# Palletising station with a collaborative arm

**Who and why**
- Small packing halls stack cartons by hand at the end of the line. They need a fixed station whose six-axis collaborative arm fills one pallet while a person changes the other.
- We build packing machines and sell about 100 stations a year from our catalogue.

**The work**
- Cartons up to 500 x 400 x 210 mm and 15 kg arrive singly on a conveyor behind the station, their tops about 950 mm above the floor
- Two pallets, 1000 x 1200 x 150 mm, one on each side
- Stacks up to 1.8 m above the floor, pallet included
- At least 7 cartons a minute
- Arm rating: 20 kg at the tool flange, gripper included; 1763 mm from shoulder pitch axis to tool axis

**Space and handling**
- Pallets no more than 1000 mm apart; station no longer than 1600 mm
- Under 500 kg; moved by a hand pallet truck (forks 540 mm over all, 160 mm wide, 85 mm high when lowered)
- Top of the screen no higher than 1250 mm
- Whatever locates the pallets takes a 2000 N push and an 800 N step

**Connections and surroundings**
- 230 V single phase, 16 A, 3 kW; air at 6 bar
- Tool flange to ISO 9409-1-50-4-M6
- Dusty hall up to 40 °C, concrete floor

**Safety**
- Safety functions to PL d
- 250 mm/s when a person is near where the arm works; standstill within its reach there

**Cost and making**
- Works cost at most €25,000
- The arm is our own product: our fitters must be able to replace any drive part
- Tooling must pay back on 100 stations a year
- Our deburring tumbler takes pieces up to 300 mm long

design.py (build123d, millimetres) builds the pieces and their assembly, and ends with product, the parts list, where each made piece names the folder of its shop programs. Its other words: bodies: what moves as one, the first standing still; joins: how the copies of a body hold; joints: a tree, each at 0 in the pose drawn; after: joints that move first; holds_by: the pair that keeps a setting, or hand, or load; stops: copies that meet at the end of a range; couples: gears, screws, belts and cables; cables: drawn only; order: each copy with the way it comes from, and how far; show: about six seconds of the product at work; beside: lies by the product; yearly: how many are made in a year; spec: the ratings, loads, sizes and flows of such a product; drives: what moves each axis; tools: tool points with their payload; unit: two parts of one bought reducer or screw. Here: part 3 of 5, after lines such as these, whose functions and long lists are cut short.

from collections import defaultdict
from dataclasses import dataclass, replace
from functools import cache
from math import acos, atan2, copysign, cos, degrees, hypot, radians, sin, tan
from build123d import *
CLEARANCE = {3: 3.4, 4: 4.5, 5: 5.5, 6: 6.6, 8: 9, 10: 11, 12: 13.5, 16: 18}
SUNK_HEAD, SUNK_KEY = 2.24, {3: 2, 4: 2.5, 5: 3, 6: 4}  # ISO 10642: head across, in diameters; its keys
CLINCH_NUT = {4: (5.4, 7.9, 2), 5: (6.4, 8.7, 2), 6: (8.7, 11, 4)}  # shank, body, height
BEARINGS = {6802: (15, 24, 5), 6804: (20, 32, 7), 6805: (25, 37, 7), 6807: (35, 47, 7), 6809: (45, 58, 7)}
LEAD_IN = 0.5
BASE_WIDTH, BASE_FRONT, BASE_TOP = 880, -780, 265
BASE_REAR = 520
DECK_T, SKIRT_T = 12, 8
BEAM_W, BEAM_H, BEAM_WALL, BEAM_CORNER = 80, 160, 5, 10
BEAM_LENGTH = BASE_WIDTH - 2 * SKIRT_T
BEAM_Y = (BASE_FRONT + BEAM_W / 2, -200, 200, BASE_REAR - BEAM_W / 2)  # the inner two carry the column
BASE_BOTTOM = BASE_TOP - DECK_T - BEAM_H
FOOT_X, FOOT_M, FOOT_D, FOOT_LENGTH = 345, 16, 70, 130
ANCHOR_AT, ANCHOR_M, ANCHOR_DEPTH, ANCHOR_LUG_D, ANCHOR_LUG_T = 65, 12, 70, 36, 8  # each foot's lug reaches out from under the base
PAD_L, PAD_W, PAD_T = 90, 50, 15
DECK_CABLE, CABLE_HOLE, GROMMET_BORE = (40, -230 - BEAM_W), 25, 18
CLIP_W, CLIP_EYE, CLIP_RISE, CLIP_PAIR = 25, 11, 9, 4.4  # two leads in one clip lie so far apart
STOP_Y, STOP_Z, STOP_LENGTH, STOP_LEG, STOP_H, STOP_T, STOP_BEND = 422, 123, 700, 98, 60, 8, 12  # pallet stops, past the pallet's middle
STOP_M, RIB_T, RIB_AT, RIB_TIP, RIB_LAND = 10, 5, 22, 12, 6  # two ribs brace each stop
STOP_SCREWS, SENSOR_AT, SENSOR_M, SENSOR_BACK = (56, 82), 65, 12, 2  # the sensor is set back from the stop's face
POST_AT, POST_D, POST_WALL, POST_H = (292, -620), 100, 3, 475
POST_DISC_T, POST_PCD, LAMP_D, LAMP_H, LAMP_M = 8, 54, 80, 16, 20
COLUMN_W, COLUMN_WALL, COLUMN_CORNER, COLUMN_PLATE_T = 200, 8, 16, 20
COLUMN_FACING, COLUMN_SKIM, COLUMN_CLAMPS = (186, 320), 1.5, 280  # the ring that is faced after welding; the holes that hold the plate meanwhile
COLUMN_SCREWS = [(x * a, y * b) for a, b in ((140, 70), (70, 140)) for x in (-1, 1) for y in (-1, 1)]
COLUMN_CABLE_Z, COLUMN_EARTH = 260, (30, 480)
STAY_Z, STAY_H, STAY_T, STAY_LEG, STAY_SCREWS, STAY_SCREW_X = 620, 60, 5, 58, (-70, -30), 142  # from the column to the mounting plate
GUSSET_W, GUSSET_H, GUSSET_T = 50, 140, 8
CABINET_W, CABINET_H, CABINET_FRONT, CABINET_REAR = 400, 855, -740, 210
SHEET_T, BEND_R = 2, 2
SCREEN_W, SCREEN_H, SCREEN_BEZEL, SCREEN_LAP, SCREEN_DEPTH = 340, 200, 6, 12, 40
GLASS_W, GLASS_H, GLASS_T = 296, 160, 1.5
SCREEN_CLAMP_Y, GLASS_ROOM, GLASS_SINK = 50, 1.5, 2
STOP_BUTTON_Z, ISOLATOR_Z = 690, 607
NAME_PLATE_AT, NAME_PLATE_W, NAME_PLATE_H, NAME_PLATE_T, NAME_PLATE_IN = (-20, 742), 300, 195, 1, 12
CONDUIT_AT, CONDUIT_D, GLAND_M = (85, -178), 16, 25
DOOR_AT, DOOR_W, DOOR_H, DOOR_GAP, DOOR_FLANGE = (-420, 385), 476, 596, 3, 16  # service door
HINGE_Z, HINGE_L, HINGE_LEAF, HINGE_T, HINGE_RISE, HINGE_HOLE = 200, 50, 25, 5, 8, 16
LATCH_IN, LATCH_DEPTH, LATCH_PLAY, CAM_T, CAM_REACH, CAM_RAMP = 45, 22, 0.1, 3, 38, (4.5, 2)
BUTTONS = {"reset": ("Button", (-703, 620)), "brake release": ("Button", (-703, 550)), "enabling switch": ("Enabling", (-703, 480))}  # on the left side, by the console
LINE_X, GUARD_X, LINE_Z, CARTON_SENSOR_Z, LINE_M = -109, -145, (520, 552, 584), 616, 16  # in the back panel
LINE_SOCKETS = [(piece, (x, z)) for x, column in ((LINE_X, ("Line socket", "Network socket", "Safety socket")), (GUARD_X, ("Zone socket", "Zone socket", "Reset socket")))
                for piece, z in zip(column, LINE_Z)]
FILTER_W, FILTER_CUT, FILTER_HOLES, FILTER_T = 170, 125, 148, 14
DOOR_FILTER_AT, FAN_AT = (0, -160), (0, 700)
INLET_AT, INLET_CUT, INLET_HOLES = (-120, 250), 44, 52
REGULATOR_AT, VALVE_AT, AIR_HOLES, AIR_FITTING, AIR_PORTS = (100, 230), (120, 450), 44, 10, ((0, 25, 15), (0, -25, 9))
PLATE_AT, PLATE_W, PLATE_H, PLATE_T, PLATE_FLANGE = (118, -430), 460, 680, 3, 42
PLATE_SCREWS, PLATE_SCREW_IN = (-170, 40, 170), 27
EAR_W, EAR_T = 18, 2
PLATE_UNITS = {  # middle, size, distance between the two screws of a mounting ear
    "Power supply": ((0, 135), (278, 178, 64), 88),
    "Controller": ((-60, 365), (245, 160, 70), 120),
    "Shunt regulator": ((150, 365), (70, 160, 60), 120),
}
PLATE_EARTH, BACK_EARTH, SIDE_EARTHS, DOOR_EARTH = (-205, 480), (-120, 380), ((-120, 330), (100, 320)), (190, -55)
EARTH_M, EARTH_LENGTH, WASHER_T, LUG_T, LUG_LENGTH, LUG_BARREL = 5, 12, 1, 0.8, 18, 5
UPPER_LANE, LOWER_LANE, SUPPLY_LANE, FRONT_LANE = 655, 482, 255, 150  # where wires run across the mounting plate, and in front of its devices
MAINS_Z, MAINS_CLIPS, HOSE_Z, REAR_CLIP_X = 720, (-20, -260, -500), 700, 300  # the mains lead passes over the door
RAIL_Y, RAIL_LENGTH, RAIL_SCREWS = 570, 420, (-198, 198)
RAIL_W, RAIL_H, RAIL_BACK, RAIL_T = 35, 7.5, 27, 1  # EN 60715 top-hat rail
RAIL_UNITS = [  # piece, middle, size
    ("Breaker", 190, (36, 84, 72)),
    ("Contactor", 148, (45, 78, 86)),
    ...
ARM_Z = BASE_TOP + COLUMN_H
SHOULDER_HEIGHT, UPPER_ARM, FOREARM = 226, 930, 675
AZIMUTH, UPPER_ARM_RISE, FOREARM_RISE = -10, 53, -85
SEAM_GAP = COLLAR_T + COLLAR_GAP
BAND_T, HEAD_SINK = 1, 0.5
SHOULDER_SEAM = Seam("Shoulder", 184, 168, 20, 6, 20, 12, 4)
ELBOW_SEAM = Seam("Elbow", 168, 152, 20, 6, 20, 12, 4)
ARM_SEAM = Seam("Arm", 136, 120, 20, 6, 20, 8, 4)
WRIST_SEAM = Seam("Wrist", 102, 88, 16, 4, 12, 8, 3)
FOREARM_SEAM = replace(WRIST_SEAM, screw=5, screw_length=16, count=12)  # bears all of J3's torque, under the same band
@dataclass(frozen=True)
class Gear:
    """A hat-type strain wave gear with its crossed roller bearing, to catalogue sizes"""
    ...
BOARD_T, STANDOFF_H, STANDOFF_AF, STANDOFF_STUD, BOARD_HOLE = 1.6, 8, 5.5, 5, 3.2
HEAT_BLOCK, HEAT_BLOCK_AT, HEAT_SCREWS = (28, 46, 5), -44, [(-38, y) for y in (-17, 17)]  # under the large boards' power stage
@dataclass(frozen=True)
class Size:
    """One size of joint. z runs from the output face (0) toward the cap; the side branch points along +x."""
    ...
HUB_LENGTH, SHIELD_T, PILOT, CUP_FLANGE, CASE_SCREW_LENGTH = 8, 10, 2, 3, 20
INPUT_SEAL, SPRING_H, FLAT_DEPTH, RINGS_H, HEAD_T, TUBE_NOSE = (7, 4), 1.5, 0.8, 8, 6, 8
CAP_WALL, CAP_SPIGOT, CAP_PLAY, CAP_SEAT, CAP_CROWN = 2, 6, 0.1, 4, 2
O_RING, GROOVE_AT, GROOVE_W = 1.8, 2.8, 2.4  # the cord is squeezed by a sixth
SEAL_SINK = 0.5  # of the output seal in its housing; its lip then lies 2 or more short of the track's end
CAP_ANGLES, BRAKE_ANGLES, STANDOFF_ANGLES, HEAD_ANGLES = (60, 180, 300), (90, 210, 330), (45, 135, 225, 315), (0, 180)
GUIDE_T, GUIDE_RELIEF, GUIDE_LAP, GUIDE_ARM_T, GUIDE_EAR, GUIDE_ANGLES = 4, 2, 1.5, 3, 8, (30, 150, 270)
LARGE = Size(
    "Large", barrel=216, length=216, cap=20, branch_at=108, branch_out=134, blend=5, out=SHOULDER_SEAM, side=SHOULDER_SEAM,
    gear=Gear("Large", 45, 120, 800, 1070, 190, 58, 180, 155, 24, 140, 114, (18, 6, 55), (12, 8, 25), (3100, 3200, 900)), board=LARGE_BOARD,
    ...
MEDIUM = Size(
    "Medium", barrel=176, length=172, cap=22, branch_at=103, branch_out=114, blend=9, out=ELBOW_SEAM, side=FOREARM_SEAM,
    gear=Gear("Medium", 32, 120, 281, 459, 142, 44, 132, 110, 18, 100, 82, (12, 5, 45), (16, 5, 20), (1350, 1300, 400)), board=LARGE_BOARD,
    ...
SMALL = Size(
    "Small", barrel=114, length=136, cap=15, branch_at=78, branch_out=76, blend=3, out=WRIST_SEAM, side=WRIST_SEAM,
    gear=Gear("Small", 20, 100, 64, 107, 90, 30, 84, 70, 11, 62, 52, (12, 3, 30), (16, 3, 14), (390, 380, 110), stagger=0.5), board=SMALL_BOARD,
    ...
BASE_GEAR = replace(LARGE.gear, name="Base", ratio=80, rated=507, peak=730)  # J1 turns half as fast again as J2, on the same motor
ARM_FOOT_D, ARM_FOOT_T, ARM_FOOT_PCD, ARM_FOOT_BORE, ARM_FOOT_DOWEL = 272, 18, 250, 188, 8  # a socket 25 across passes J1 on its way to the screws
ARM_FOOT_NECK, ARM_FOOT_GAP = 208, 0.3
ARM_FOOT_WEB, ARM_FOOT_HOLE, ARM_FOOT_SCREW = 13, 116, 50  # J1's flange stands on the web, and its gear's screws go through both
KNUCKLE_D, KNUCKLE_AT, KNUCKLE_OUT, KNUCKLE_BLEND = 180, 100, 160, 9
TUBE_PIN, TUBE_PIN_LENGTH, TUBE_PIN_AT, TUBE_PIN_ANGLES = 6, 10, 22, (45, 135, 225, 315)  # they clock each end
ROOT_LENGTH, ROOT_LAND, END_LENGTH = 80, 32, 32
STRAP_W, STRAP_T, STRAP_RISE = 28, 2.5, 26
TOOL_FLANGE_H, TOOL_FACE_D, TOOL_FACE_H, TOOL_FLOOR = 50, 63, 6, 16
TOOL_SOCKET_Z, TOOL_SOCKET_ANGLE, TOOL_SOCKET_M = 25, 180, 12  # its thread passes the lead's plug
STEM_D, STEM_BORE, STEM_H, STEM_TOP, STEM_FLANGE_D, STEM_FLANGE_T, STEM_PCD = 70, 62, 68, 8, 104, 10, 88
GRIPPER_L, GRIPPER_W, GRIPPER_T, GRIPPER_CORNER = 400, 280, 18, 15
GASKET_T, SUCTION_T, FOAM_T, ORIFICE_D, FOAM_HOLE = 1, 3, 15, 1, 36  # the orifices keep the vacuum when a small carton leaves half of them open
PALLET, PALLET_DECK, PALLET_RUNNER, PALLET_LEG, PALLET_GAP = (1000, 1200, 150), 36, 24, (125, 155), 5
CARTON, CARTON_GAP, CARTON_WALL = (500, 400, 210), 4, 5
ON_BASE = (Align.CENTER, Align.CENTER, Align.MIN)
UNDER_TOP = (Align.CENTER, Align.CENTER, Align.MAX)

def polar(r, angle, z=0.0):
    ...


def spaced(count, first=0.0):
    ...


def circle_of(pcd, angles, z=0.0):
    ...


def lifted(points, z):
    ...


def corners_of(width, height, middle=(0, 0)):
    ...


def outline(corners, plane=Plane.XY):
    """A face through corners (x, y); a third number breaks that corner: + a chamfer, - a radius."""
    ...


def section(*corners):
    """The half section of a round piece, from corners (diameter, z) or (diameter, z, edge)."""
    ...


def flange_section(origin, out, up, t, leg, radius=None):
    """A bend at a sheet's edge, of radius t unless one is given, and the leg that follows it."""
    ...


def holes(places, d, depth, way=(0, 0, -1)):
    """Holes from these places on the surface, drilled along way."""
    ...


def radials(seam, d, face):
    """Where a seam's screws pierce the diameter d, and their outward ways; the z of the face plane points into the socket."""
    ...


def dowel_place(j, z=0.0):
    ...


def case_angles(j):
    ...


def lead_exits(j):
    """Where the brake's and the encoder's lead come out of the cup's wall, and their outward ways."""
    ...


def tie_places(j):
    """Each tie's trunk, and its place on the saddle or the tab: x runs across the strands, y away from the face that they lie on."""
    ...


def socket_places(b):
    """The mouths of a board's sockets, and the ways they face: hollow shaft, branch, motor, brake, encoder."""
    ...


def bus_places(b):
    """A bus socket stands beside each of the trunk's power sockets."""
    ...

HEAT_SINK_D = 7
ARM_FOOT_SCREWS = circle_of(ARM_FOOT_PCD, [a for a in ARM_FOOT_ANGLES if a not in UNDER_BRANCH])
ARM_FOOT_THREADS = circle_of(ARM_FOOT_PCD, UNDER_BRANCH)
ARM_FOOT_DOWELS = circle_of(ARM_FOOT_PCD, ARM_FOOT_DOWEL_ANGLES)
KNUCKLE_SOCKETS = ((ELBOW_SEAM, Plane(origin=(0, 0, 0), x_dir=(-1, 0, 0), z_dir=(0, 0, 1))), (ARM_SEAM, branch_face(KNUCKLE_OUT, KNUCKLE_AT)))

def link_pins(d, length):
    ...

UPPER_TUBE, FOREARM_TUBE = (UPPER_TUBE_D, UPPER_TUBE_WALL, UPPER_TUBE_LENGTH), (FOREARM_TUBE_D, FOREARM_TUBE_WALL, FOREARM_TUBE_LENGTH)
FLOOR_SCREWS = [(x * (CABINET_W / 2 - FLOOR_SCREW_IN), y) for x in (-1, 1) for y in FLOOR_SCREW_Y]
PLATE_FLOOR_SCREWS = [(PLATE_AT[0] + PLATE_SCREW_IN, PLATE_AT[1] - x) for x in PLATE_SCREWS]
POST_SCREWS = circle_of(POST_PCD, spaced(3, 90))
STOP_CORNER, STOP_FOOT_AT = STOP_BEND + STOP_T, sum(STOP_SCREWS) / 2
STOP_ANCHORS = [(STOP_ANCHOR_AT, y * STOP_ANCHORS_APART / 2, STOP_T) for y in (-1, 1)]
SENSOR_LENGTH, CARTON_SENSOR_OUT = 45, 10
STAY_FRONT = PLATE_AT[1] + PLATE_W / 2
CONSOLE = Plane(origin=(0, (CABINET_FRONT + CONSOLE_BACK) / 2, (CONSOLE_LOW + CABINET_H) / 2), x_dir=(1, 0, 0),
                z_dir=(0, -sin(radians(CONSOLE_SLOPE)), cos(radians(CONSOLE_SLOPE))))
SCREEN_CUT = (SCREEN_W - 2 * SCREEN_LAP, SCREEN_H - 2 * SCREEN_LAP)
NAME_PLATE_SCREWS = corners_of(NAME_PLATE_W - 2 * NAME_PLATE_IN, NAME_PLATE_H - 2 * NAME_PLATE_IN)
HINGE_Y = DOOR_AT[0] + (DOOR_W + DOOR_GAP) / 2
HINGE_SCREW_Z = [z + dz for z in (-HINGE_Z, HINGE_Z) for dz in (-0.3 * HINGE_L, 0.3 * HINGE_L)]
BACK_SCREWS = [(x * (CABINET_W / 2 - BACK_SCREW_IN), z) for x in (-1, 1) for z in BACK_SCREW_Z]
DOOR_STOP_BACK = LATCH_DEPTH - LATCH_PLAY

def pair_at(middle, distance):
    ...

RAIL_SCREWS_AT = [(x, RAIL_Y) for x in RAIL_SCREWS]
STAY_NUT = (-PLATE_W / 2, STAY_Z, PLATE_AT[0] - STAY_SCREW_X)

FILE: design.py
def ear_screws(name, middle=None):
    at, size, apart = PLATE_UNITS[name]
    return corners_of(size[0] + EAR_W, apart, middle or at)


UNIT_SCREWS = [p for name in PLATE_UNITS for p in ear_screws(name)]


def make_mounting_plate():
    """The devices stand on z = 0; the flanges point back."""
    t, back = PLATE_T, (0, 0, -1)
    with BuildPart() as plate:
        with Locations((0, 2 * t)):
            Box(PLATE_W - 4 * t, PLATE_H - 2 * t, t, align=(Align.CENTER, Align.MIN, Align.MAX))
        extrude(flange_section((0, 2 * t, 0), (0, -1, 0), back, t, PLATE_FLANGE), amount=PLATE_W / 2 - 3 * t, both=True)
        for x in (-1, 1):
            extrude(flange_section((x * (PLATE_W / 2 - 2 * t), 3 * t, 0), (x, 0, 0), back, t, PLATE_FLANGE), amount=PLATE_H - 3 * t, dir=(0, 1, 0))
        holes([(x, 0, -PLATE_SCREW_IN) for x in PLATE_SCREWS], CLEARANCE[8], t, (0, 1, 0))
        holes(UNIT_SCREWS, CLINCH_NUT[4][0], t)
        holes(RAIL_SCREWS_AT, CLINCH_NUT[5][0], t)
        holes([STAY_NUT], CLINCH_NUT[6][0], t, (1, 0, 0))
        holes([PLATE_EARTH], EARTH_M, t)
    return plate.part


# ================================================================ cabinet: bought devices
def make_screen():
    with BuildPart() as screen:
        with BuildSketch():
            RectangleRounded(SCREEN_W, SCREEN_H, 8)
        extrude(amount=SCREEN_BEZEL)
        with BuildSketch():
            RectangleRounded(*SCREEN_CUT, 3)
        extrude(amount=-SCREEN_DEPTH)
        with Locations((0, 0, SCREEN_BEZEL)):
            Box(GLASS_W + 2 * GLASS_ROOM, GLASS_H + 2 * GLASS_ROOM, GLASS_SINK, align=UNDER_TOP, mode=Mode.SUBTRACT)
        holes([(*p, -SCREEN_DEPTH) for p in SCREEN_SCREWS], 4, 9, (0, 0, 1))
    return screen.part


SCREEN_SCREWS = corners_of(SCREEN_CUT[0] - 20, 2 * SCREEN_CLAMP_Y)


def make_screen_glass():
    with BuildPart() as glass:
        Box(GLASS_W, GLASS_H, GLASS_T, align=ON_BASE)
    return glass.part


def make_screen_clamp():
    """Lies on the screen's back at z = 0 and reaches up beside it to the sheet."""
    with BuildPart() as clamp:
        extrude(outline([(-8, 0), (12, 0), (12, SCREEN_DEPTH - SHEET_T), (18, SCREEN_DEPTH - SHEET_T), (18, -3), (-8, -3)], Plane.XZ), amount=8, both=True)
        holes([(0, 0)], CLEARANCE[4], 3)
    return clamp.part


PANEL_BARREL, STOP_TRAVEL = 14, 5


def make_stop_bezel():
    with BuildPart() as bezel:
        revolve(section((12, -PANEL_BARREL), (22, -PANEL_BARREL, LEAD_IN), (22, 0), (60, 0), (60, 2), (30, 2), (30, 14, 1), (12, 14)), Axis.Z)
    return bezel.part


def make_stop_mushroom():
    with BuildPart() as head:
        revolve(section((0, STOP_TRAVEL - PANEL_BARREL), (11.8, STOP_TRAVEL - PANEL_BARREL), (11.8, 14 + STOP_TRAVEL), (40, 14 + STOP_TRAVEL, 1), (40, 33, -9), (0, 33)), Axis.Z)
    return head.part


BUTTON_TRAVEL, BUTTON_RIM = 4, 12


def make_button_bezel():
    with BuildPart() as bezel:
        revolve(section((12, -PANEL_BARREL), (22, -PANEL_BARREL, LEAD_IN), (22, 0), (30, 0), (30, BUTTON_RIM, 1), (24, BUTTON_RIM), (24, 3), (12, 3)), Axis.Z)
    return bezel.part


def make_button_cap():
    """The rim guards it against being pressed by chance."""
    with BuildPart() as cap:
        revolve(section((0, BUTTON_TRAVEL - PANEL_BARREL), (11.8, BUTTON_TRAVEL - PANEL_BARREL), (11.8, 3 + BUTTON_TRAVEL), (23.5, 3 + BUTTON_TRAVEL),
                        (23.5, BUTTON_RIM - 1, 1), (0, BUTTON_RIM - 1)), Axis.Z)
    return cap.part


LINE_DEPTH = 14


def make_line_socket():
    """An M12 panel socket with its cap; it stands outside the sheet (z < 0)."""
    with BuildPart() as socket:
        revolve(section((0, LINE_DEPTH), (LINE_M, LINE_DEPTH, LEAD_IN), (LINE_M, 0), (20, 0), (20, -4, LEAD_IN), (15, -4), (15, -16, 1), (0, -16)), Axis.Z)
    return socket.part


def make_isolator_plate():
    with BuildPart() as plate:
        with BuildSketch():
            RectangleRounded(72, 72, 8)
        extrude(amount=10)
        Cylinder(11, PANEL_BARREL, align=UNDER_TOP)
        holes([(0, 0, 10)], 8, 10 + PANEL_BARREL)
    return plate.part


def make_isolator_knob():
    with BuildPart() as knob:
        revolve(section((0, -PANEL_BARREL), (7.8, -PANEL_BARREL), (7.8, 10.2), (60, 10.2), (58, 26, -3), (0, 26)), Axis.Z)
        with Locations((0, 0, 26)):
            Box(14, 52, 18, align=ON_BASE)
        fillet(knob.edges().group_by(Axis.Z)[-1], 4)
    return knob.part


STOP_BLOCK, ISOLATOR_BLOCK = (32, 42, 48), (54, 62, 66)


def make_contact_block(size):
    with BuildPart() as block:
        Box(*size, align=UNDER_TOP)
        holes([(0, 0)], 22, PANEL_BARREL)
    return block.part


def make_conduit_gland():
    with BuildPart() as gland:
        revolve(section((CONDUIT_D + 0.5, -11), (GLAND_M, -11, LEAD_IN), (GLAND_M, 0), (34, 0, 1), (34, 36, 4), (CONDUIT_D + 0.5, 36)), Axis.Z)
    return gland.part


def make_hinge_leaf(fixed):
    """The pin lies along y, HINGE_RISE outside the sheet at z = 0; the fixed leaf has the outer knuckles and points to +x."""
    way, knuckle = (1 if fixed else -1), HINGE_L / 3
    with BuildPart() as leaf:
        with Locations((way * (HINGE_LEAF + 7) / 2, 0)):
            Box(HINGE_LEAF - 7, HINGE_L, HINGE_T, align=UNDER_TOP)
        for y in (-knuckle, knuckle) if fixed else (0,):
            with Locations((0, y, -HINGE_RISE)):
                Cylinder(6, knuckle - 0.2, rotation=(90, 0, 0))
            with Locations((way * 5, y)):
                Box(6, knuckle - 0.2, HINGE_RISE, align=UNDER_TOP)
        with Locations((0, 0, -HINGE_RISE)):
            Cylinder(2.5 if fixed else 2.55, HINGE_L - 1, rotation=(90, 0, 0), mode=Mode.ADD if fixed else Mode.SUBTRACT)
        holes([(way * HINGE_HOLE, y * 0.3 * HINGE_L) for y in (-1, 1)], CLEARANCE[5], HINGE_T)
    return leaf.part


def make_latch_body():
    with BuildPart() as body:
        revolve(section((14.1, -5), (30, -5, 2), (30, 0), (22, 0), (22, LATCH_DEPTH - 0.2, LEAD_IN), (14.1, LATCH_DEPTH - 0.2)), Axis.Z)
    return body.part


def make_latch_knob():
    with BuildPart() as knob:
        revolve(section((0, -10), (22, -10, 1), (22, -5.1), (14, -5.1), (14, LATCH_DEPTH), (0, LATCH_DEPTH)), Axis.Z)
        with Locations((0, 0, -10)):
            Box(7, 44, 16, align=UNDER_TOP)
        with Locations((0, 0, LATCH_DEPTH)):
            Box(8, 8, CAM_T - 0.3, align=ON_BASE)
        holes([(0, 0, LATCH_DEPTH + CAM_T)], 5, 11)
    return knob.part


def make_latch_cam():
    with BuildPart() as cam:
        with BuildSketch(Plane.XY.offset(LATCH_DEPTH)):
            SlotCenterPoint(((9 - CAM_REACH) / 2, 0), (0, 0), 18)
        extrude(amount=CAM_T)
        face = cam.faces().sort_by(Axis.Z)[0]
        chamfer(face.edges(), *CAM_RAMP, reference=face)  # rides up on the door stop, and draws the door into its gasket
        with Locations((0, 0, LATCH_DEPTH)):
            Cylinder(10, CAM_T, align=ON_BASE)
            Box(8, 8, CAM_T, align=ON_BASE, mode=Mode.SUBTRACT)
    return cam.part


FAN_DEPTH, FILTER_DEPTH = 55, 18


def make_filter_unit(depth):
    """A louvred grille outside the sheet (z < 0), with the filter or fan behind it."""
    with BuildPart() as unit:
        Box(FILTER_W, FILTER_W, FILTER_T, align=UNDER_TOP)
        chamfer(unit.edges().group_by(Axis.Z)[0], 3)
        with BuildSketch():
            RectangleRounded(FILTER_CUT, FILTER_CUT, 3)
        extrude(amount=depth)
        with Locations((0, 0, -FILTER_T)):
            with GridLocations(0, 13, 1, 9):
                Box(FILTER_CUT - 10, 7, FILTER_T + 4, align=ON_BASE, mode=Mode.SUBTRACT)
        holes([(0, 0, depth)], FILTER_CUT - 10, depth - 3)
        holes(corners_of(FILTER_HOLES, FILTER_HOLES), 4, 10)
    return unit.part


INLET_DEPTH = 24


def make_mains_inlet():
    with BuildPart() as inlet:
        Box(INLET_HOLES + 14, INLET_HOLES + 14, 12, align=UNDER_TOP)
        revolve(section((0, INLET_DEPTH), (INLET_CUT, INLET_DEPTH, 2), (INLET_CUT, -6), (52, -6), (52, -52, 1), (44, -52), (44, -18), (0, -18)), Axis.Z)
        with Locations(*circle_of(17, spaced(3, 90), -18)):  # IEC 60309, 16 A, two poles and earth
            Cylinder(2.5, 28, align=UNDER_TOP)
        holes(corners_of(INLET_HOLES, INLET_HOLES), 4, 10)
    return inlet.part


def make_regulator():
    with BuildPart() as regulator:
        Box(60, 76, 56, align=UNDER_TOP)
        for y, d, length in ((-38, 42, -90), (38, 34, 40)):  # bowl, knob
            with BuildSketch(Plane.XZ.offset(-y)):
                with Locations((0, -30)):
                    Circle(d / 2)
            extrude(amount=-length)
        with Locations((0, 0, -56)):  # gauge with its pressure switch
            Cylinder(21, 18, align=UNDER_TOP)
        with Locations(Plane(origin=(30, 0, -28), z_dir=(1, 0, 0))):  # the shop's air comes in by an ISO 6150 B plug
            Cylinder(6, 28, align=ON_BASE)
            Cylinder(3.5, 28, align=ON_BASE, mode=Mode.SUBTRACT)
        for x, y, hole in AIR_PORTS:  # the hose's push-in fitting and the lead's gland reach through the panel
            with Locations((x, y)):
                Cylinder(hole / 2 - 0.5, AIR_FITTING, align=ON_BASE)
        holes(pair_at((0, 0), AIR_HOLES), 4, 10)
    return regulator.part


VALVE = (60, 90, 36)


def make_valve():
    with BuildPart() as valve:
        Box(*VALVE, align=ON_BASE)
        chamfer(valve.edges().group_by(Axis.Z)[-1], 3)
        holes(pair_at((0, 0), AIR_HOLES), 4, 10, (0, 0, 1))
    return valve.part


def make_plate_unit(name):
    size = PLATE_UNITS[name][1]
    with BuildPart() as unit:
        Box(*size, align=ON_BASE)
        Box(size[0] + 2 * EAR_W, size[1], EAR_T, align=ON_BASE)
        with Locations((0, 0, size[2])):
            with GridLocations(12, 0, int(size[0] / 16), 1):  # vents
                Box(5, size[1] / 2, 2, align=UNDER_TOP, mode=Mode.SUBTRACT)
        holes(ear_screws(name, (0, 0)), CLEARANCE[4], EAR_T, (0, 0, 1))
    return unit.part


def make_rail():
    a, b, t = RAIL_BACK / 2, RAIL_W / 2, RAIL_T
    half = [(a, 0), (a, RAIL_H - t), (b, RAIL_H - t), (b, RAIL_H), (a - t, RAIL_H), (a - t, t)]
    with BuildPart() as rail:
        extrude(outline(half + [(-y, z) for y, z in half[::-1]], Plane.YZ), amount=RAIL_LENGTH / 2, both=True)
        holes([(x, 0) for x in RAIL_SCREWS], CLEARANCE[5], t, (0, 0, 1))
    return rail.part


RAIL_SIZES = {name: size for name, _, size in RAIL_UNITS}


def make_rail_unit(name):
    width, height, depth = RAIL_SIZES[name]
    hook, step = RAIL_H - RAIL_T, 0.7 * depth
    half = [(RAIL_W / 2, RAIL_H), (RAIL_W / 2, hook), (RAIL_W / 2 - 0.8, hook), (RAIL_W / 2, hook - 2), (height / 2, hook - 2), (height / 2, step), (0.3 * height, step), (0.3 * height, depth)]
    with BuildPart() as unit:
        extrude(outline(half + [(-y, z) for y, z in half[::-1]], Plane.YZ), amount=width / 2, both=True)
    return unit.part


# ================================================================ what the station works on
def make_pallet():
    length, depth, height = PALLET
    corner, middle = PALLET_LEG
    fork_x, fork_y = (length - 2 * corner - middle) / 2, (depth - 2 * corner - middle) / 2
    with BuildPart() as pallet:
        with BuildSketch():
            RectangleRounded(length, depth, 25)
        extrude(amount=height)
        with GridLocations(fork_x + middle, 0, 2, 1):
            Box(fork_x, depth, height - PALLET_DECK, align=ON_BASE, mode=Mode.SUBTRACT)
        with Locations((0, 0, PALLET_RUNNER)):
            with GridLocations(0, fork_y + middle, 1, 2):
                Box(length, fork_y, height - PALLET_DECK - PALLET_RUNNER, align=ON_BASE, mode=Mode.SUBTRACT)
    return pallet.part


def make_carton():
    with BuildPart() as carton:
        Box(CARTON[0] - CARTON_GAP, CARTON[1] - CARTON_GAP, CARTON[2], align=ON_BASE)
        chamfer(carton.edges(), 4)
        with Locations((0, 0, CARTON_WALL)):
            Box(*(size - CARTON_GAP - 2 * CARTON_WALL for size in CARTON), align=ON_BASE, mode=Mode.SUBTRACT)
        with Locations((0, 0, CARTON[2])):  # where the flaps meet
            Box(CARTON[0], 3, 2, align=UNDER_TOP, mode=Mode.SUBTRACT)
    return carton.part


# ================================================================ where the axes lie
UP = Vector(0, 0, 1)
OUT = polar(1, AZIMUTH)  # level, in the plane of the arm
SIDE = UP.cross(OUT)
ALONG_UPPER, ALONG_FORE = (OUT * cos(radians(a)) + UP * sin(radians(a)) for a in (UPPER_ARM_RISE, FOREARM_RISE))
SHOULDER_OFFSET = LARGE.branch_out + SEAM_GAP + LARGE.branch_at
ELBOW_OFFSET = KNUCKLE_AT + SEAM_GAP + MEDIUM.branch_at
WRIST_OFFSET = SMALL.branch_at + SEAM_GAP + SMALL.branch_out
SHOULDER = UP * (ARM_Z + SHOULDER_HEIGHT)
ROOT = SHOULDER + SIDE * SHOULDER_OFFSET
KNUCKLE = ROOT + ALONG_UPPER * UPPER_ARM
ELBOW = KNUCKLE - SIDE * ELBOW_OFFSET
WRIST_1 = ELBOW + ALONG_FORE * FOREARM
WRIST_2 = WRIST_1 + SIDE * WRIST_OFFSET
WRIST_3 = WRIST_2 + OUT * WRIST_OFFSET
TOOL = WRIST_3 - UP * (SMALL.branch_at + SEAM_GAP + TOOL_FLANGE_H)
GRIPPER = TOOL - UP * (STEM_H + GRIPPER_T)
PAD = GRIPPER - UP * (GASKET_T + SUCTION_T + FOAM_T)

@dataclass
class Joint:
    name: str
    size: Size
    centre: Vector  # where barrel and branch cross
    to_cap: Vector
    to_branch: Vector
    clock: Vector  # the x of the output flange
    housing_body: str
    output_body: str
    on_output: bool  # the housing turns and the output stands still
    axis: Vector
    range: tuple
    speed: float
    own_gear: Gear = None

    @property
    def gear(self):
        return self.own_gear or self.size.gear

    @property
    def frame(self):
        return Plane(origin=self.centre - self.to_cap * self.size.branch_at, x_dir=self.to_branch, z_dir=self.to_cap)

    @property
    def output(self):
        return Plane(origin=self.frame.origin, x_dir=self.clock, z_dir=self.to_cap)

    @property
    def socket(self):
        return Plane(origin=self.centre + self.to_branch * self.size.branch_out, x_dir=self.to_cap, z_dir=-self.to_branch)


def half_turns(pose):
    return -180 - pose, 180 - pose


# J1's turn is centred on the infeed behind the station, so that it serves both pallets without passing over the operator.
# The zero marks of J1 to J3 meet in the middle of their ranges: the arm stands stretched and upright, and J1 faces the infeed.
J1, J2, J3, J4, J5, J6 = JOINTS = [
    Joint("J1", LARGE, SHOULDER, UP, SIDE, Vector(-1, 0, 0), "shoulder", "station", True, UP, half_turns(AZIMUTH - 90), 180, BASE_GEAR),
    Joint("J2", LARGE, ROOT, SIDE, ALONG_UPPER, UP, "upper arm", "shoulder", True, SIDE, half_turns(90 - UPPER_ARM_RISE), 120),
    Joint("J3", MEDIUM, ELBOW, -SIDE, ALONG_FORE, ALONG_UPPER, "forearm", "upper arm", True, SIDE, half_turns(UPPER_ARM_RISE - FOREARM_RISE), 150),
    Joint("J4", SMALL, WRIST_1, -SIDE, -ALONG_FORE, -OUT, "forearm", "wrist 1", False, SIDE, half_turns(0), 210),
    Joint("J5", SMALL, WRIST_2, -OUT, -SIDE, UP, "wrist 1", "wrist 2", False, OUT, half_turns(0), 210),
    Joint("J6", SMALL, WRIST_3, UP, -OUT, Vector(1, 0, 0), "wrist 2", "tool", False, UP, half_turns(0), 210),
]

# ================================================================ copies, joins and the order of assembly
places, joins, names = defaultdict(list), [], {}
bodies = defaultdict(list, station=[])
FLOOR, DECK = Plane.XY, Plane.XY.offset(BASE_TOP)


def xyz(v):
    return [round(c, 4) + 0.0 for c in Vector(v)]


def on(frame, origin=(0, 0, 0), z=(0, 0, 1), x=None):
    """A plane given in another plane's coordinates."""
    local = Plane(origin=origin, z_dir=z, x_dir=x or ((1, 0, 0) if abs(Vector(z).Z) > 0.999 else (0, 0, 1)))
    return Plane(frame.location * local.location)


def copy(piece, plane, body="station"):
    places[piece].append(plane.location)
    name = f"{piece}-{len(places[piece])}"
    bodies[body].append(name)
    return name


def join(kind, first, *others):
    joins.extend([first, other, kind] for other in others)


def put(copies, way=UP, travel=100, **more):
    return {"put": [copies] if isinstance(copies, str) else list(copies), "from": xyz(way), "travel": travel, **more}


def group(name, steps, way=UP, travel=300):
    return [{"group": name, "steps": steps}, put(f"@{name}", way, travel)]


def fit(piece, frame, points, body="station", z=(0, 0, 1), travel=80):
    """Copies of a screw, nut or pin, which come in against their own z."""
    planes = [on(frame, p, z) for p in points]
    return put([copy(piece, p, body) for p in planes], planes[0].z_dir, travel)


def tuck(piece, frame, points, rise):
    """Screws that stand under something: each is brought in level, and then goes down."""
    return [{"put": [copy(piece, on(frame, p))], "path": [[0, 0, rise], xyz(Vector(p[0], p[1]).normalized() * 120)]} for p in points]


def clinch(m, sheet, frame, points, body="station", z=(0, 0, 1)):
    step = fit(f"Clinch nut M{m}", frame, points, body, z, 10)
    join("press", sheet, *step["put"])
    return step


def diamond_pin(d, face, at, body, z=(0, 0, 1)):
    """Its head stands out along z, and its relief points at the face's axis."""
    return copy(f"Diamond pin {d}", on(face, at, z, (at.X, at.Y, 0)), body)


def seam_pin(seam, face, socket, body):
    """The pin in a socket's face."""
    pin = diamond_pin(seam.dowel, face, Vector(seam.dowel_at, 0), body, (0, 0, -1))
    join("press", socket, pin)
    return put(pin, -face.z_dir, 20)


def close_seam(seam, face, socket, body):
    """The radial screws of a seam, and the band that is wrapped over them."""
    heads = radials(seam, seam.neck - 2 * HEAD_SINK, face)
    steps = [put(copy(f"Countersunk screw M{seam.screw}x{seam.screw_length}", Plane(origin=p, z_dir=out), body), out, 30) for p, out in heads]
    band = copy(f"{seam.name} band", face, body)
    join("glue", band, socket)
    return steps + [{"put": [band], "in_place": "wound"}]


def fit_bearing(number, plane, inner_body, outer_body):
    return [copy(f"Bearing {number} inner", plane, inner_body), copy(f"Bearing {number} outer", plane, outer_body)]


def socket_names(b):
    return [f"{b.name} trunk socket", f"{b.name} trunk socket", f"{b.name} motor socket", "Brake socket", "Encoder socket", "Bus socket", "Bus socket"]


GEAR_PARTS = ("flexspline", "circular spline", "wave generator")


def build_joint(joint):
    """Places all that is in one joint, and gives the steps that build it. The gear's flanges go on with flange sealant.

    The encoder rings are pressed on by their steel hubs, each while its shaft's front end is still free to be backed up.
    The diamond pin is pressed into the loose output flange, so that no force goes through the gear's rollers.
    For service the cable guide pulls out, the cup lifts off with its bearing and both rings are drawn off; then the brake comes out at the rear, and flange and hollow shaft at the front."""
    j, frame, output, back = joint.size, joint.frame, joint.output, joint.to_cap
    g, fixed, turning, rotor, far = joint.gear, joint.housing_body, joint.output_body, f"{joint.name} rotor", j.length + 60
    own = names[joint.name] = {}
    for body, plane, pieces in (
        (fixed, frame, ("housing", "motor case", "stator", "end shield", "brake", "flexspline", "encoder cup", "read head", "cable guide")),
        (rotor, frame, ("rotor shaft", "magnet ring", "wave generator", "brake disc", "motor ring")),
        (turning, output, ("circular spline", "output flange", "hollow shaft", "output ring")),
    ):
        own.update({piece: copy(f"{g.name if piece in GEAR_PARTS else j.name} {piece}", plane, body) for piece in pieces})
    front_bearing = fit_bearing(j.bearing, frame.offset(g.length), rotor, fixed)
    rear_bearing = fit_bearing(j.bearing, frame.offset(j.z_case), rotor, fixed)
    tube_bearing = fit_bearing(j.tube_bearing, frame.offset(j.z_cup - BEARINGS[j.tube_bearing][2]), turning, fixed)
    input_seal = copy(f"{j.name} input seal", on(frame, (0, 0, g.length - HUB_LENGTH + 2 + INPUT_SEAL[1]), (0, 0, -1)), fixed)
    output_seal = copy(f"{j.name} output seal", frame.offset(SEAL_SINK), fixed)
    tube_seal = copy(f"{j.name} tube seal", on(frame, (0, 0, j.z_rotor), (0, 0, -1)), rotor)
    heat_pad = copy(f"{j.board.name} heat pad", frame.offset(j.z_board - j.board.heat_pad[2]), fixed)
    spring = copy(f"{j.name} wave spring", frame.offset(j.z_case + BEARINGS[j.bearing][2]), fixed)
    flange_pin = diamond_pin(j.dowel, output, dowel_place(j), turning)
    board = copy(f"{j.name} drive board", frame.offset(j.z_board), fixed)
    sockets = [copy(n, on(frame, (*at, j.z_board + BOARD_T), x=(*way, 0)), fixed) for n, (at, way) in zip(socket_names(j.board), socket_places(j.board) + bus_places(j.board))]
    cap, o_ring = copy(f"{j.name} cap", frame.offset(j.length), fixed), copy(f"{j.name} O-ring", frame.offset(j.length - GROOVE_AT), fixed)
    ties = [copy(f"{trunk.name} tie", Plane(frame.location * place.location), fixed) for trunk, place in tie_places(j)]
    grommets = {copy("Lead grommet", plane, fixed): plane for place, out in lead_exits(j) for plane in [on(frame, place, out)]}

    cooled, cooling = own["encoder cup"], []
    if j.has_heat_block:
        cooled = copy("Heat block", frame.offset(j.z_cup), fixed)
        cooling = [put(cooled, back), fit("Countersunk screw M3x12", frame, lifted(HEAT_SCREWS, j.z_cup + HEAT_BLOCK[2] - (HEAT_SINK_D - 3 * SUNK_HEAD) / 2), fixed)]
    flange_screws, mounting = ("Screw M{1}x{2}".format(*g.flange_screws), -j.web), []
    if joint is J1:  # twelve M8 at 20 kN clamp foot, flange and gear face to face: friction holds 2500 N m, and 2000 N m of tilt takes 4.8 kN off the worst screw
        own["foot"] = copy("Arm foot", FLOOR.offset(ARM_Z))
        pin = seam_pin(j.out, on(output, (0, 0, -SEAM_GAP - ARM_FOOT_GAP), (0, 0, -1)), own["foot"], turning)
        flange_screws, mounting = (f"Screw M{g.flange_screw}x{ARM_FOOT_SCREW}", -SEAM_GAP - j.out.depth - ARM_FOOT_WEB), group("arm foot", [put(own["foot"]), pin], -back, 60)

    join("press", own["motor case"], input_seal)
    join("press", own["rotor shaft"], front_bearing[0], rear_bearing[0], own["motor ring"])
    join("press", own["hollow shaft"], own["output ring"])
    join("press", own["housing"], output_seal)
    join("press", own["encoder cup"], *grommets)
    join("press", own["output flange"], flange_pin)
    join("press", own["wave generator"], tube_seal)
    join("glue", cooled, heat_pad)  # its tacky side
    join("glue", own["motor case"], own["stator"], front_bearing[1])  # retaining compound, against shoulders
    join("glue", own["rotor shaft"], own["magnet ring"], own["wave generator"])
    join("glue", own["hollow shaft"], own["output flange"])
    join("glue", own["end shield"], rear_bearing[1])  # cures under the wave spring's preload
    join("glue", own["encoder cup"], tube_bearing[1])  # retaining compound for 150 C; the cable guide's flange shuts the ring in against its shoulder
    join("tie", own["cable guide"], *ties)
    join("solder", board, *sockets)  # each is drawn in one with its plug, which pulls out

    cartridge = [
        put(own["motor case"], back), put(input_seal, back, far), put(own["stator"], back, far),
        *group(f"{joint.name} rotor set", [put(own["rotor shaft"], back), put(own["magnet ring"], back, far), put(rear_bearing, back, far),
                                           put(front_bearing, -back, far)], back, far),
        put(spring, back, far), put(own["end shield"], back, far), put([own["brake"], own["brake disc"]], back, far),
        fit(f"Screw M{j.screw}x{brake_screw(j)}", frame, circle_of(j.brake_pcd, BRAKE_ANGLES, j.z_brake), fixed),
        put(own["motor ring"], back), put([own[part] for part in GEAR_PARTS], -back), put(tube_seal, -back),
        put(own["hollow shaft"], -back, far), put(own["output ring"], back),
        *group(f"{joint.name} encoder", [
            put(own["encoder cup"], back), put(own["read head"], -back), *(put(name, plane.z_dir, 10) for name, plane in grommets.items()),
            fit(f"Screw M3x{j.cup_end + 5}", frame, circle_of(j.head_pcd, HEAD_ANGLES, j.z_cup), fixed)], back, 100),
        fit(f"Screw M{j.screw}x{CASE_SCREW_LENGTH}", frame, circle_of(j.case_pcd, case_angles(j), j.z_shield + CUP_FLANGE), fixed),
        put(tube_bearing, back)]
    return [
        put(own["housing"], back), *group(f"{joint.name} cartridge", cartridge, -back, far),
        fit("Screw M{1}x{2}".format(*g.case_screws), frame, circle_of(g.pcd, g.case_angles, g.spline_length), fixed, (0, 0, -1), 100),
        put(output_seal, -back), *group(f"{joint.name} flange", [put(own["output flange"], back), put(flange_pin, back)], -back, 100), *mounting,
        fit(flange_screws[0], output, circle_of(g.spline_pcd, g.flange_angles, flange_screws[1]), turning, (0, 0, -1)),
        put(own["cable guide"], back, far), fit("Button screw M3x8", frame, circle_of(j.head_pcd, GUIDE_ANGLES, j.z_cup + GUIDE_ARM_T), fixed), {"put": ties, "in_place": "wound"},
        fit("Standoff", frame, circle_of(j.board.pcd, STANDOFF_ANGLES, j.z_cup), fixed), *cooling, put(heat_pad, back),
        *group(f"{joint.name} board", [put(board, back), put(sockets, back)], back, 100),
        fit("Screw M3x6", frame, circle_of(j.board.pcd, STANDOFF_ANGLES, j.z_board + BOARD_T), fixed),
        *group(f"{joint.name} cover", [put(cap, back), put(o_ring, -back, 20)], back, 60),
        fit(f"Screw M{j.screw}x{cap_screw(j)}", frame, circle_of(j.cap_pcd, CAP_ANGLES, j.length + CAP_SEAT), fixed)]


def brake_screw(j):
    return j.brake_length + 2 * j.screw


def cap_screw(j):
    return CAP_SEAT + 2 * j.screw


def plug_on(joint, way, seam, face, socket, body):
    """A joint goes into a socket that is there; if none is given, its own branch goes over a spigot."""
    steps, holder = build_joint(joint), socket or names[joint.name]["housing"]
    pin = [seam_pin(seam, face, holder, body)]
    return [*(pin if socket else []), *group(joint.name, steps + ([] if socket else pin), way, 120), *close_seam(seam, face, holder, body)]


def bond_link(name, tube, sizes, ends, start, along, clock, length, body):
    """A tube with an end bonded and pinned into each side; ends: (piece, length) at start and at the far side. The pins keep the joints' axes parallel."""
    (near, near_length), (far, _) = ends
    plane = Plane(origin=start + along * near_length, x_dir=clock, z_dir=along)
    pieces = [copy(tube, plane, body), copy(near, plane.offset(-near_length), body), copy(far, Plane(origin=start + along * length, x_dir=clock, z_dir=-along), body)]
    pins = [fit(f"Dowel {TUBE_PIN}x{TUBE_PIN_LENGTH}", plane, [place - out * (TUBE_PIN_LENGTH + 0.2)], body, out, 20) for place, out in link_pins(sizes[0], sizes[2])]
    join("glue", *pieces)  # toughened epoxy, at 2 MPa under the drives' peak torque
    join("press", pieces[0], *(pin["put"][0] for pin in pins))
    return pieces, group(name, [put(pieces[0], along), put(pieces[1], -along), put(pieces[2], along), *pins], along, 100)


def strap(piece, link, at, along, eye, body):
    name = copy(piece, Plane(origin=at, x_dir=eye, z_dir=along), body)
    join("tie", name, link)  # hook and loop, drawn as a closed ring
    return {"put": [name], "in_place": "wound"}


def clips(piece, frame, points, z, along=(0, 1, 0)):
    planes = [on(frame, p, z, along) for p in points]
    copies = [copy("Cable clip", plane) for plane in planes]
    join("glue", piece, *copies)  # their adhesive backs
    return put(copies, planes[0].z_dir, 30)


def grommet(piece, plane):
    name = copy("Cable grommet", plane)
    join("press", piece, name)
    return put(name, plane.z_dir, 30)


FEET = [(x, y) for y in (BEAM_Y[0], BEAM_Y[-1]) for x in (-FOOT_X, FOOT_X)]
ANCHORS = [(x, y + copysign(ANCHOR_AT, y), ANCHOR_LUG_T) for x, y in FEET]
# Each stop is borne at both ends: a step of 800 N puts 400 on the screws of each, where friction holds 6000.
# A pallet that is pushed home with 2000 N stresses it to 95 MPa at most, and pulls on an anchor of its foot with 2.5 kN at most.
STOP_FEET = [on(FLOOR, (hand * (BASE_WIDTH / 2 + STOP_LENGTH), STOP_Y + STOP_FOOT_AT), x=(hand, 0, 0)) for hand in (-1, 1)]


def build_base():
    deck = copy("Deck", DECK)
    beams = [copy("Cross beam", on(FLOOR, (0, y, BASE_BOTTOM + BEAM_H / 2))) for y in BEAM_Y]
    skirts = [copy("Skirt", on(FLOOR, (x, 0, BASE_BOTTOM), (1, 0, 0), (0, 1, 0))) for x in (-BASE_WIDTH / 2, BEAM_LENGTH / 2)]
    pads = [copy("Foot pad", on(FLOOR, p)) for p in lifted(FEET, BASE_BOTTOM - PAD_T)]
    join("weld", deck, *beams, *skirts)  # MAG
    for skirt in skirts:
        join("weld", skirt, *beams)
    join("weld", beams[0], *pads[:2])
    join("weld", beams[-1], *pads[2:])
    steps = [put(deck), put(beams, -UP, 200), put(skirts, -UP, 200), put(pads, -UP),
             grommet(deck, on(DECK, DECK_CABLE)), grommet(deck, on(DECK, (*POST_AT, -DECK_T), -UP)), clips(deck, DECK, [(DECK_CABLE[0], 0, -DECK_T)], -UP),
             *(clips(beam, FLOOR, [(DECK_CABLE[0], y, BASE_BOTTOM)], -UP) for beam, y in zip(beams[1:], BEAM_Y[1:])),
             clips(beams[-1], FLOOR, [(x, BASE_REAR, STOP_Z) for x in (-REAR_CLIP_X, REAR_CLIP_X)], (0, 1, 0), (1, 0, 0))]
    for k, (x, y) in enumerate(FEET, 1):
        foot, nut = copy("Levelling foot", on(FLOOR, (x, y), x=(0, y, 0))), copy("Nut M16", on(FLOOR, (x, y, BASE_BOTTOM - PAD_T), (0, 0, -1)))
        steps += group(f"foot {k}", [put(foot), put(nut, UP, FOOT_LENGTH)], -UP, FOOT_LENGTH)
    for hand in (-1, 1):
        plane = on(FLOOR, (hand * BASE_WIDTH / 2, STOP_Y, STOP_Z), (0, 1, 0), (hand, 0, 0))
        stop = copy("Pallet stop", plane)
        ribs = [copy("Stop rib", on(plane, (STOP_T, y + RIB_T / 2, STOP_T), (0, -1, 0), (1, 0, 0))) for y in (-RIB_AT, RIB_AT)]
        join("weld", stop, *ribs)
        steps += [*group(stop, [put(stop), put(ribs, plane.z_dir)], plane.x_dir, 100), fit(f"Screw M{STOP_M}x16", plane, [(STOP_T, 0, z) for z in STOP_SCREWS], z=(1, 0, 0)),
                  put(copy("Pallet sensor", on(plane, (SENSOR_AT, 0, SENSOR_BACK))), plane.z_dir), fit("Thin nut M12", plane, [(SENSOR_AT, 0, STOP_T)])]
    post = on(DECK, POST_AT)
    tube, discs = copy("Signal post", post), [copy("Post disc", post.offset(z)) for z in (0, POST_H - POST_DISC_T)]
    join("weld", tube, *discs)
    return steps + [*group("signal post", [put(tube), put(discs[0], -UP), put(discs[1]), put(copy("Signal lamp", post.offset(POST_H)))]),
                    fit("Screw M6x20", post, lifted(POST_SCREWS, -DECK_T), z=(0, 0, -1))]


def anchor_station():
    """When the base is level, each stop's foot is set on the floor and screwed to it."""
    steps = [fit("Floor anchor", FLOOR, ANCHORS, travel=100)]
    for plane in STOP_FEET:
        steps += [put(copy("Stop foot", plane), plane.x_dir), fit(f"Screw M{STOP_M}x16", plane, [(STOP_T, z - STOP_FOOT_AT, STOP_Z) for z in STOP_SCREWS], z=(1, 0, 0)),
                  fit("Floor anchor", plane, STOP_ANCHORS, travel=100)]
    return steps


def build_column():
    foot, tube, top = copy("Column foot", DECK), copy("Column", DECK.offset(COLUMN_PLATE_T)), copy("Column top", FLOOR.offset(ARM_Z))
    gussets = [copy("Gusset", on(DECK, polar(COLUMN_W / 2, a, COLUMN_PLATE_T) + polar(GUSSET_T / 2, a + 90), polar(1, a - 90), polar(1, a))) for a in spaced(4)]
    join("weld", tube, foot, top, *gussets)
    join("weld", foot, *gussets)
    gasket = copy("Roof gasket", FLOOR.offset(ARM_Z))
    join("glue", top, gasket)  # its adhesive back
    return [*group("column", [put(foot), put(tube), put(gussets, UP, 200), put(top)]), *tuck("Screw M12x35", DECK, lifted(COLUMN_SCREWS, COLUMN_PLATE_T), 40), put(gasket),
            *earth("column"), grommet(tube, on(DECK, (0, -COLUMN_W / 2, COLUMN_PLATE_T + COLUMN_CABLE_Z), (0, -1, 0))),
            clips(tube, DECK, [(-COLUMN_W / 2, 0, z) for z in (LOWER_LANE - 2.5, *(z - CLIP_PAIR / 2 for z in LINE_Z), CARTON_SENSOR_Z, UPPER_LANE)], (-1, 0, 0)),
            clips(tube, DECK, [(COLUMN_W / 2, 0, HOSE_Z)], (1, 0, 0))]


PLATE = on(DECK, PLATE_AT, (-1, 0, 0), (0, -1, 0))
BACK = on(DECK, (0, CABINET_REAR, 0), (0, -1, 0), (1, 0, 0))
DOOR = on(DECK, (-CABINET_W / 2, *DOOR_AT), (1, 0, 0), (0, 1, 0))
STAY = on(DECK, (COLUMN_W / 2, 0, STAY_Z), (1, 0, 0), (0, 1, 0))
EARTHS = {  # the stud's foot, with x along the first lug; the sheet's thickness; the lugs' angles; the body
    "plate": (on(PLATE, (*PLATE_EARTH, -PLATE_T), x=(0, -1, 0)), PLATE_T, (0, 180, 270), "station"),
    "column": (on(DECK, (COLUMN_EARTH[0], -COLUMN_W / 2, COLUMN_EARTH[1]), (0, -1, 0), (1, 0, 0)), 0, (0,), "station"),
    "cabinet": (on(DECK, (-CABINET_W / 2, *SIDE_EARTHS[0]), (1, 0, 0), (0, 0, 1)), SHEET_T, (0, 180), "station"),
    "cabinet rear": (on(DECK, (-CABINET_W / 2, *SIDE_EARTHS[1]), (1, 0, 0), (0, 1, 0)), SHEET_T, (0,), "station"),
    "back": (on(BACK, BACK_EARTH, x=(0, -1, 0)), SHEET_T, (0,), "station"),
    "door": (on(DOOR, DOOR_EARTH, x=(0, -1, 0)), SHEET_T, (0,), "door"),
}


def lug_plane(stud, k):
    plane, t, angles, _ = EARTHS[stud]
    return on(plane, (0, 0, t + WASHER_T + k * LUG_T), x=polar(1, angles[k]))


def earth(stud, sheet=None):
    """An earth point, masked from the coat: a serrated washer and its lugs, on a clinched stud in sheet or under a screw in the column's wall."""
    plane, t, angles, body = EARTHS[stud]
    lugs = [fit("Serrated washer", plane, [(0, 0, t)], body, travel=30), *(put(copy("Earth lug", lug_plane(stud, k), body), plane.z_dir, 30) for k in range(len(angles)))]
    lugs.append(fit(f"Nut M{EARTH_M}" if sheet else f"Button screw M{EARTH_M}x10", plane, [(0, 0, t + WASHER_T + len(angles) * LUG_T)], body, travel=30))
    if not sheet:
        return lugs
    name = copy("Earth stud", plane, body)
    join("press", sheet, name)
    return [put(name, -plane.z_dir, 30), *lugs]


def build_electrics():
    front, behind, plate = PLATE.z_dir, (0, 0, -1), copy("Mounting plate", PLATE)
    steps = [put(plate), clinch(4, plate, PLATE, lifted(UNIT_SCREWS, -PLATE_T), z=behind), clinch(5, plate, PLATE, lifted(RAIL_SCREWS_AT, -PLATE_T), z=behind),
             clinch(6, plate, PLATE, [Vector(STAY_NUT) + (PLATE_T, 0, 0)], z=(1, 0, 0)), *earth("plate", plate)]
    for piece, (middle, _, _) in PLATE_UNITS.items():
        steps += [put(copy(piece, on(PLATE, middle)), front), fit("Button screw M4x8", PLATE, lifted(ear_screws(piece), EAR_T))]
    rail = copy("Rail", on(PLATE, (0, RAIL_Y)))
    units = [copy(piece, on(PLATE, (x, RAIL_Y))) for piece, x, _ in RAIL_UNITS]
    join("snap", rail, *units)
    steps += [put(rail, front), fit("Button screw M5x8", PLATE, lifted(RAIL_SCREWS_AT, RAIL_T)), put(units, front)]
    return [*group("electrics", steps), fit("Screw M8x16", DECK, lifted(PLATE_FLOOR_SCREWS, PLATE_T)),
            put(copy("Plate stay", STAY), STAY.z_dir), fit("Screw M6x12", STAY, [(x, 0, STAY_T) for x in STAY_SCREWS]),
            fit("Screw M6x12", DECK, [(STAY_SCREW_X, STAY_FRONT + STAY_T, STAY_Z)], z=(0, 1, 0))]


TOP = DECK.offset(CABINET_H)
SCREEN = Plane(DECK.location * CONSOLE.location)
HINGE_X, LATCH_X = HINGE_Y - DOOR_AT[0], LATCH_IN - DOOR_W / 2


def front_device(z):
    return on(DECK, (0, CABINET_FRONT, z), (0, -1, 0), (1, 0, 0))


def side_device(name):
    return on(DECK, (-CABINET_W / 2, *BUTTONS[name][1]), (-1, 0, 0), (0, -1, 0))


def build_door():
    door, latch = copy("Door", DOOR, "door"), on(DOOR, (LATCH_X, 0))
    return [
        put(door), clinch(5, door, DOOR, [(HINGE_X - HINGE_HOLE, y, SHEET_T) for y in HINGE_SCREW_Z], "door"),
        *earth("door", door), put(copy("Inlet filter", on(DOOR, DOOR_FILTER_AT), "door"), -DOOR.z_dir),
        fit("Screw M4x10", DOOR, lifted(corners_of(FILTER_HOLES, FILTER_HOLES, DOOR_FILTER_AT), SHEET_T), "door"),
        put([copy("Latch body", latch, "door"), copy("Latch knob", latch, "latch")], -DOOR.z_dir), fit("Ring nut M22", latch, [(0, 0, SHEET_T)], "door")]


def build_cabinet():
    shell, right, left = (copy(piece, DECK) for piece in ("Console shell", "Right side", "Left side"))
    rebate = on(DOOR, (0, 0, DOOR_STOP_BACK), (0, 0, -1))
    frame, gasket = copy("Door stop", rebate), copy("Door gasket", rebate.offset(SHEET_T))
    screen = [copy("Screen", SCREEN), copy("Screen glass", SCREEN.offset(SCREEN_BEZEL - GLASS_SINK))]
    join("glue", *screen)
    join("weld", shell, right, left)  # TIG, ground flush
    join("weld", left, frame)  # stitched, and sealed between
    join("glue", frame, gasket)  # its adhesive back
    name_plate = on(DECK, (CABINET_W / 2, *NAME_PLATE_AT), (1, 0, 0), (0, 1, 0))
    sides = {hand: [put(side), clinch(5, side, BACK, [(x, z, 2 * SHEET_T) for x, z in BACK_SCREWS if x * hand > 0]),
                    clinch(6, side, DECK, [(x, y, SHEET_T) for x, y in FLOOR_SCREWS if x * hand > 0])] for side, hand in ((left, -1), (right, 1))}
    steps = [
        *sides[-1], *earth("cabinet", left), *earth("cabinet rear", left),
        clinch(5, left, DOOR, [(HINGE_X + HINGE_HOLE, y, SHEET_T) for y in HINGE_SCREW_Z]), put(frame, DOOR.z_dir), put(shell, (1, 0, 0), CABINET_W),
        *group("right side", [*sides[1], clinch(4, right, name_plate, lifted(NAME_PLATE_SCREWS, -SHEET_T), z=(0, 0, -1))], (1, 0, 0)),
        put(gasket, -DOOR.z_dir, 30), clips(left, DECK, [(SHEET_T - CABINET_W / 2, y, MAINS_Z) for y in MAINS_CLIPS], (1, 0, 0)),
        put(copy("Name plate", name_plate), name_plate.z_dir), fit("Button screw M4x8", name_plate, lifted(NAME_PLATE_SCREWS, NAME_PLATE_T)),
        put(screen, SCREEN.z_dir),
        put([copy("Screen clamp", on(SCREEN, (x, y, -SCREEN_DEPTH), x=(x, 0, 0))) for x, y in SCREEN_SCREWS], -SCREEN.z_dir),
        fit("Screw M4x10", SCREEN, lifted(SCREEN_SCREWS, -SCREEN_DEPTH - 3), z=(0, 0, -1)),
        put(copy("Conduit gland", on(TOP, CONDUIT_AT))), fit("Ring nut M25", TOP, [(*CONDUIT_AT, -SHEET_T)], z=(0, 0, -1))]
    for plane, body, fixed, moving, block in ((front_device(STOP_BUTTON_Z), "stop button", "Stop bezel", "Stop mushroom", "Stop contacts"),
                                              (front_device(ISOLATOR_Z), "isolator", "Isolator plate", "Isolator knob", "Isolator contacts"),
                                              *((side_device(name), name, f"{kind} bezel", f"{kind} cap", f"{kind} contacts") for name, (kind, _) in BUTTONS.items())):
        names[body] = [copy(fixed, plane), copy(moving, plane, body)]
        steps += [put(names[body], plane.z_dir), put(copy(block, plane.offset(-SHEET_T)), -plane.z_dir, 30)]
    return [*group("cabinet", steps, UP, 1000), fit("Screw M6x20", DECK, lifted(FLOOR_SCREWS, -DECK_T), z=(0, 0, -1), travel=200)]


def hang_door():
    outward, steps = -DOOR.z_dir, group("door leaf", build_door(), -DOOR.z_dir, 100)
    for y in (-HINGE_Z, HINGE_Z):
        plane = on(DOOR, (HINGE_X, y))
        steps.append(put([copy("Fixed hinge leaf", plane), copy("Moving hinge leaf", plane, "door")], outward))
    for x, body in ((HINGE_HOLE, "station"), (-HINGE_HOLE, "door")):
        steps.append(fit("Button screw M5x10", DOOR, [(HINGE_X + x, y, -HINGE_T) for y in HINGE_SCREW_Z], body, (0, 0, -1)))
    latch = on(DOOR, (LATCH_X, 0))
    return steps + [put(copy("Latch cam", latch, "latch"), DOOR.z_dir, 30), fit("Button screw M5x8", latch, [(0, 0, LATCH_DEPTH + CAM_T)], "latch", travel=30)]


def build_back():
    outward = -BACK.z_dir
    steps = [put(copy("Back panel", BACK)), *earth("back", "Back panel-1")]
    for piece, at, screws in (("Filter fan", FAN_AT, corners_of(FILTER_HOLES, FILTER_HOLES, FAN_AT)), ("Mains inlet", INLET_AT, corners_of(INLET_HOLES, INLET_HOLES, INLET_AT)),
                              ("Air regulator", REGULATOR_AT, pair_at(REGULATOR_AT, AIR_HOLES))):
        steps += [put(copy(piece, on(BACK, at)), outward), fit("Screw M4x10", BACK, lifted(screws, SHEET_T))]
    steps += [put(copy("Air valve", on(BACK, (*VALVE_AT, SHEET_T))), BACK.z_dir), fit("Button screw M4x8", BACK, pair_at(VALVE_AT, AIR_HOLES), z=(0, 0, -1))]
    sockets, eye_at = [at for _, at in LINE_SOCKETS], (LINE_X, CARTON_SENSOR_Z)
    steps += [put([copy(piece, on(BACK, at)) for piece, at in LINE_SOCKETS], outward), fit("Ring nut M16", BACK, lifted(sockets, SHEET_T)),
              *group("carton sensor", [put(copy("Carton sensor", on(BACK, (*eye_at, -CARTON_SENSOR_OUT))), outward), fit("Thin nut M12", BACK, [eye_at], z=(0, 0, -1))], outward, 60),
              fit("Thin nut M12", BACK, [(*eye_at, SHEET_T)])]
    return [*group("back", steps, outward, 150), fit("Button screw M5x8", BACK, BACK_SCREWS, z=(0, 0, -1))]


OVER_UPPER, BEFORE_FORE = ALONG_UPPER.cross(SIDE), SIDE.cross(ALONG_FORE) * -1  # the sides on which the conduit runs
UPPER_STRAPS = (LARGE.branch_out + STRAP_W / 2 + 1, UPPER_ARM - KNUCKLE_OUT - STRAP_W / 2 - 1)
FORE_STRAPS = (MEDIUM.branch_out + STRAP_W / 2 + 4, FOREARM - SMALL.branch_out - STRAP_W / 2 - 1)

def build_arm():
    base = FLOOR.offset(ARM_Z)
    dowels = fit("Dowel 8x20", base, lifted(ARM_FOOT_DOWELS, -10))
    join("press", "Column top-1", *dowels["put"])
    # J1 comes with the foot on it and its brake closed. Six screws go in from above, and two from below while the cabinet's back is open
    steps = [dowels, *group(J1.name, build_joint(J1), UP, 120), fit("Screw M10x35", base, lifted(ARM_FOOT_SCREWS, ARM_FOOT_T)),
             fit("Screw M10x35", base, lifted(ARM_FOOT_THREADS, COLUMN_SKIM - COLUMN_PLATE_T), z=(0, 0, -1))]
    steps += plug_on(J2, SIDE, SHOULDER_SEAM, J1.socket, names["J1"]["housing"], "shoulder")

    upper, bonded = bond_link("upper arm tube", "Upper arm tube", UPPER_TUBE, (("Upper arm root", ROOT_LENGTH), ("Upper arm end", END_LENGTH)), J2.socket.origin, ALONG_UPPER,
                              SIDE, UPPER_ARM - LARGE.branch_out - KNUCKLE_OUT, "upper arm")
    seam = (SHOULDER_SEAM, J2.socket, names["J2"]["housing"], "upper arm")
    steps += [seam_pin(*seam), *bonded, *close_seam(*seam)]
    plane = Plane(origin=KNUCKLE - SIDE * KNUCKLE_AT, x_dir=-ALONG_UPPER, z_dir=SIDE)
    knuckle = copy("Knuckle", plane, "upper arm")
    seam = (ARM_SEAM, Plane(plane.location * KNUCKLE_SOCKETS[1][1].location), knuckle, "upper arm")
    steps += [*group("knuckle", [put(knuckle, ALONG_UPPER), seam_pin(*seam)], ALONG_UPPER, 100), *close_seam(*seam)]
    steps += plug_on(J3, -SIDE, ELBOW_SEAM, Plane(plane.location * KNUCKLE_SOCKETS[0][1].location), knuckle, "upper arm")

    fore, bonded = bond_link("forearm tube", "Forearm tube", FOREARM_TUBE, (("Forearm root", END_LENGTH), ("Forearm end", END_LENGTH)), J3.socket.origin, ALONG_FORE,
                             -SIDE, FOREARM - MEDIUM.branch_out - SMALL.branch_out, "forearm")
    seam = (FOREARM_SEAM, J3.socket, names["J3"]["housing"], "forearm")
    steps += [seam_pin(*seam), *bonded, *close_seam(*seam)]
    for joint in (J4, J5, J6):
        steps += plug_on(joint, -joint.to_branch, WRIST_SEAM, joint.socket, None, joint.housing_body)
    return steps + [
        strap("Root strap", upper[1], ROOT + ALONG_UPPER * UPPER_STRAPS[0], ALONG_UPPER, OVER_UPPER, "upper arm"),
        strap("Upper arm strap", upper[2], ROOT + ALONG_UPPER * UPPER_STRAPS[1], ALONG_UPPER, OVER_UPPER, "upper arm"),
        *(strap("Forearm strap", end, ELBOW + ALONG_FORE * at, ALONG_FORE, BEFORE_FORE, "forearm") for end, at in zip(fore[1:], FORE_STRAPS))]


TOOL_FACE, CHAMBER = Plane.XY.shift_origin((TOOL.X, TOOL.Y, 0)).offset(TOOL.Z), Plane(origin=GRIPPER, x_dir=(1, 0, 0), z_dir=UP)
TOOL_SOCKET = on(TOOL_FACE, polar(WRIST_SEAM.neck / 2, TOOL_SOCKET_ANGLE, TOOL_SOCKET_Z), polar(1, TOOL_SOCKET_ANGLE))
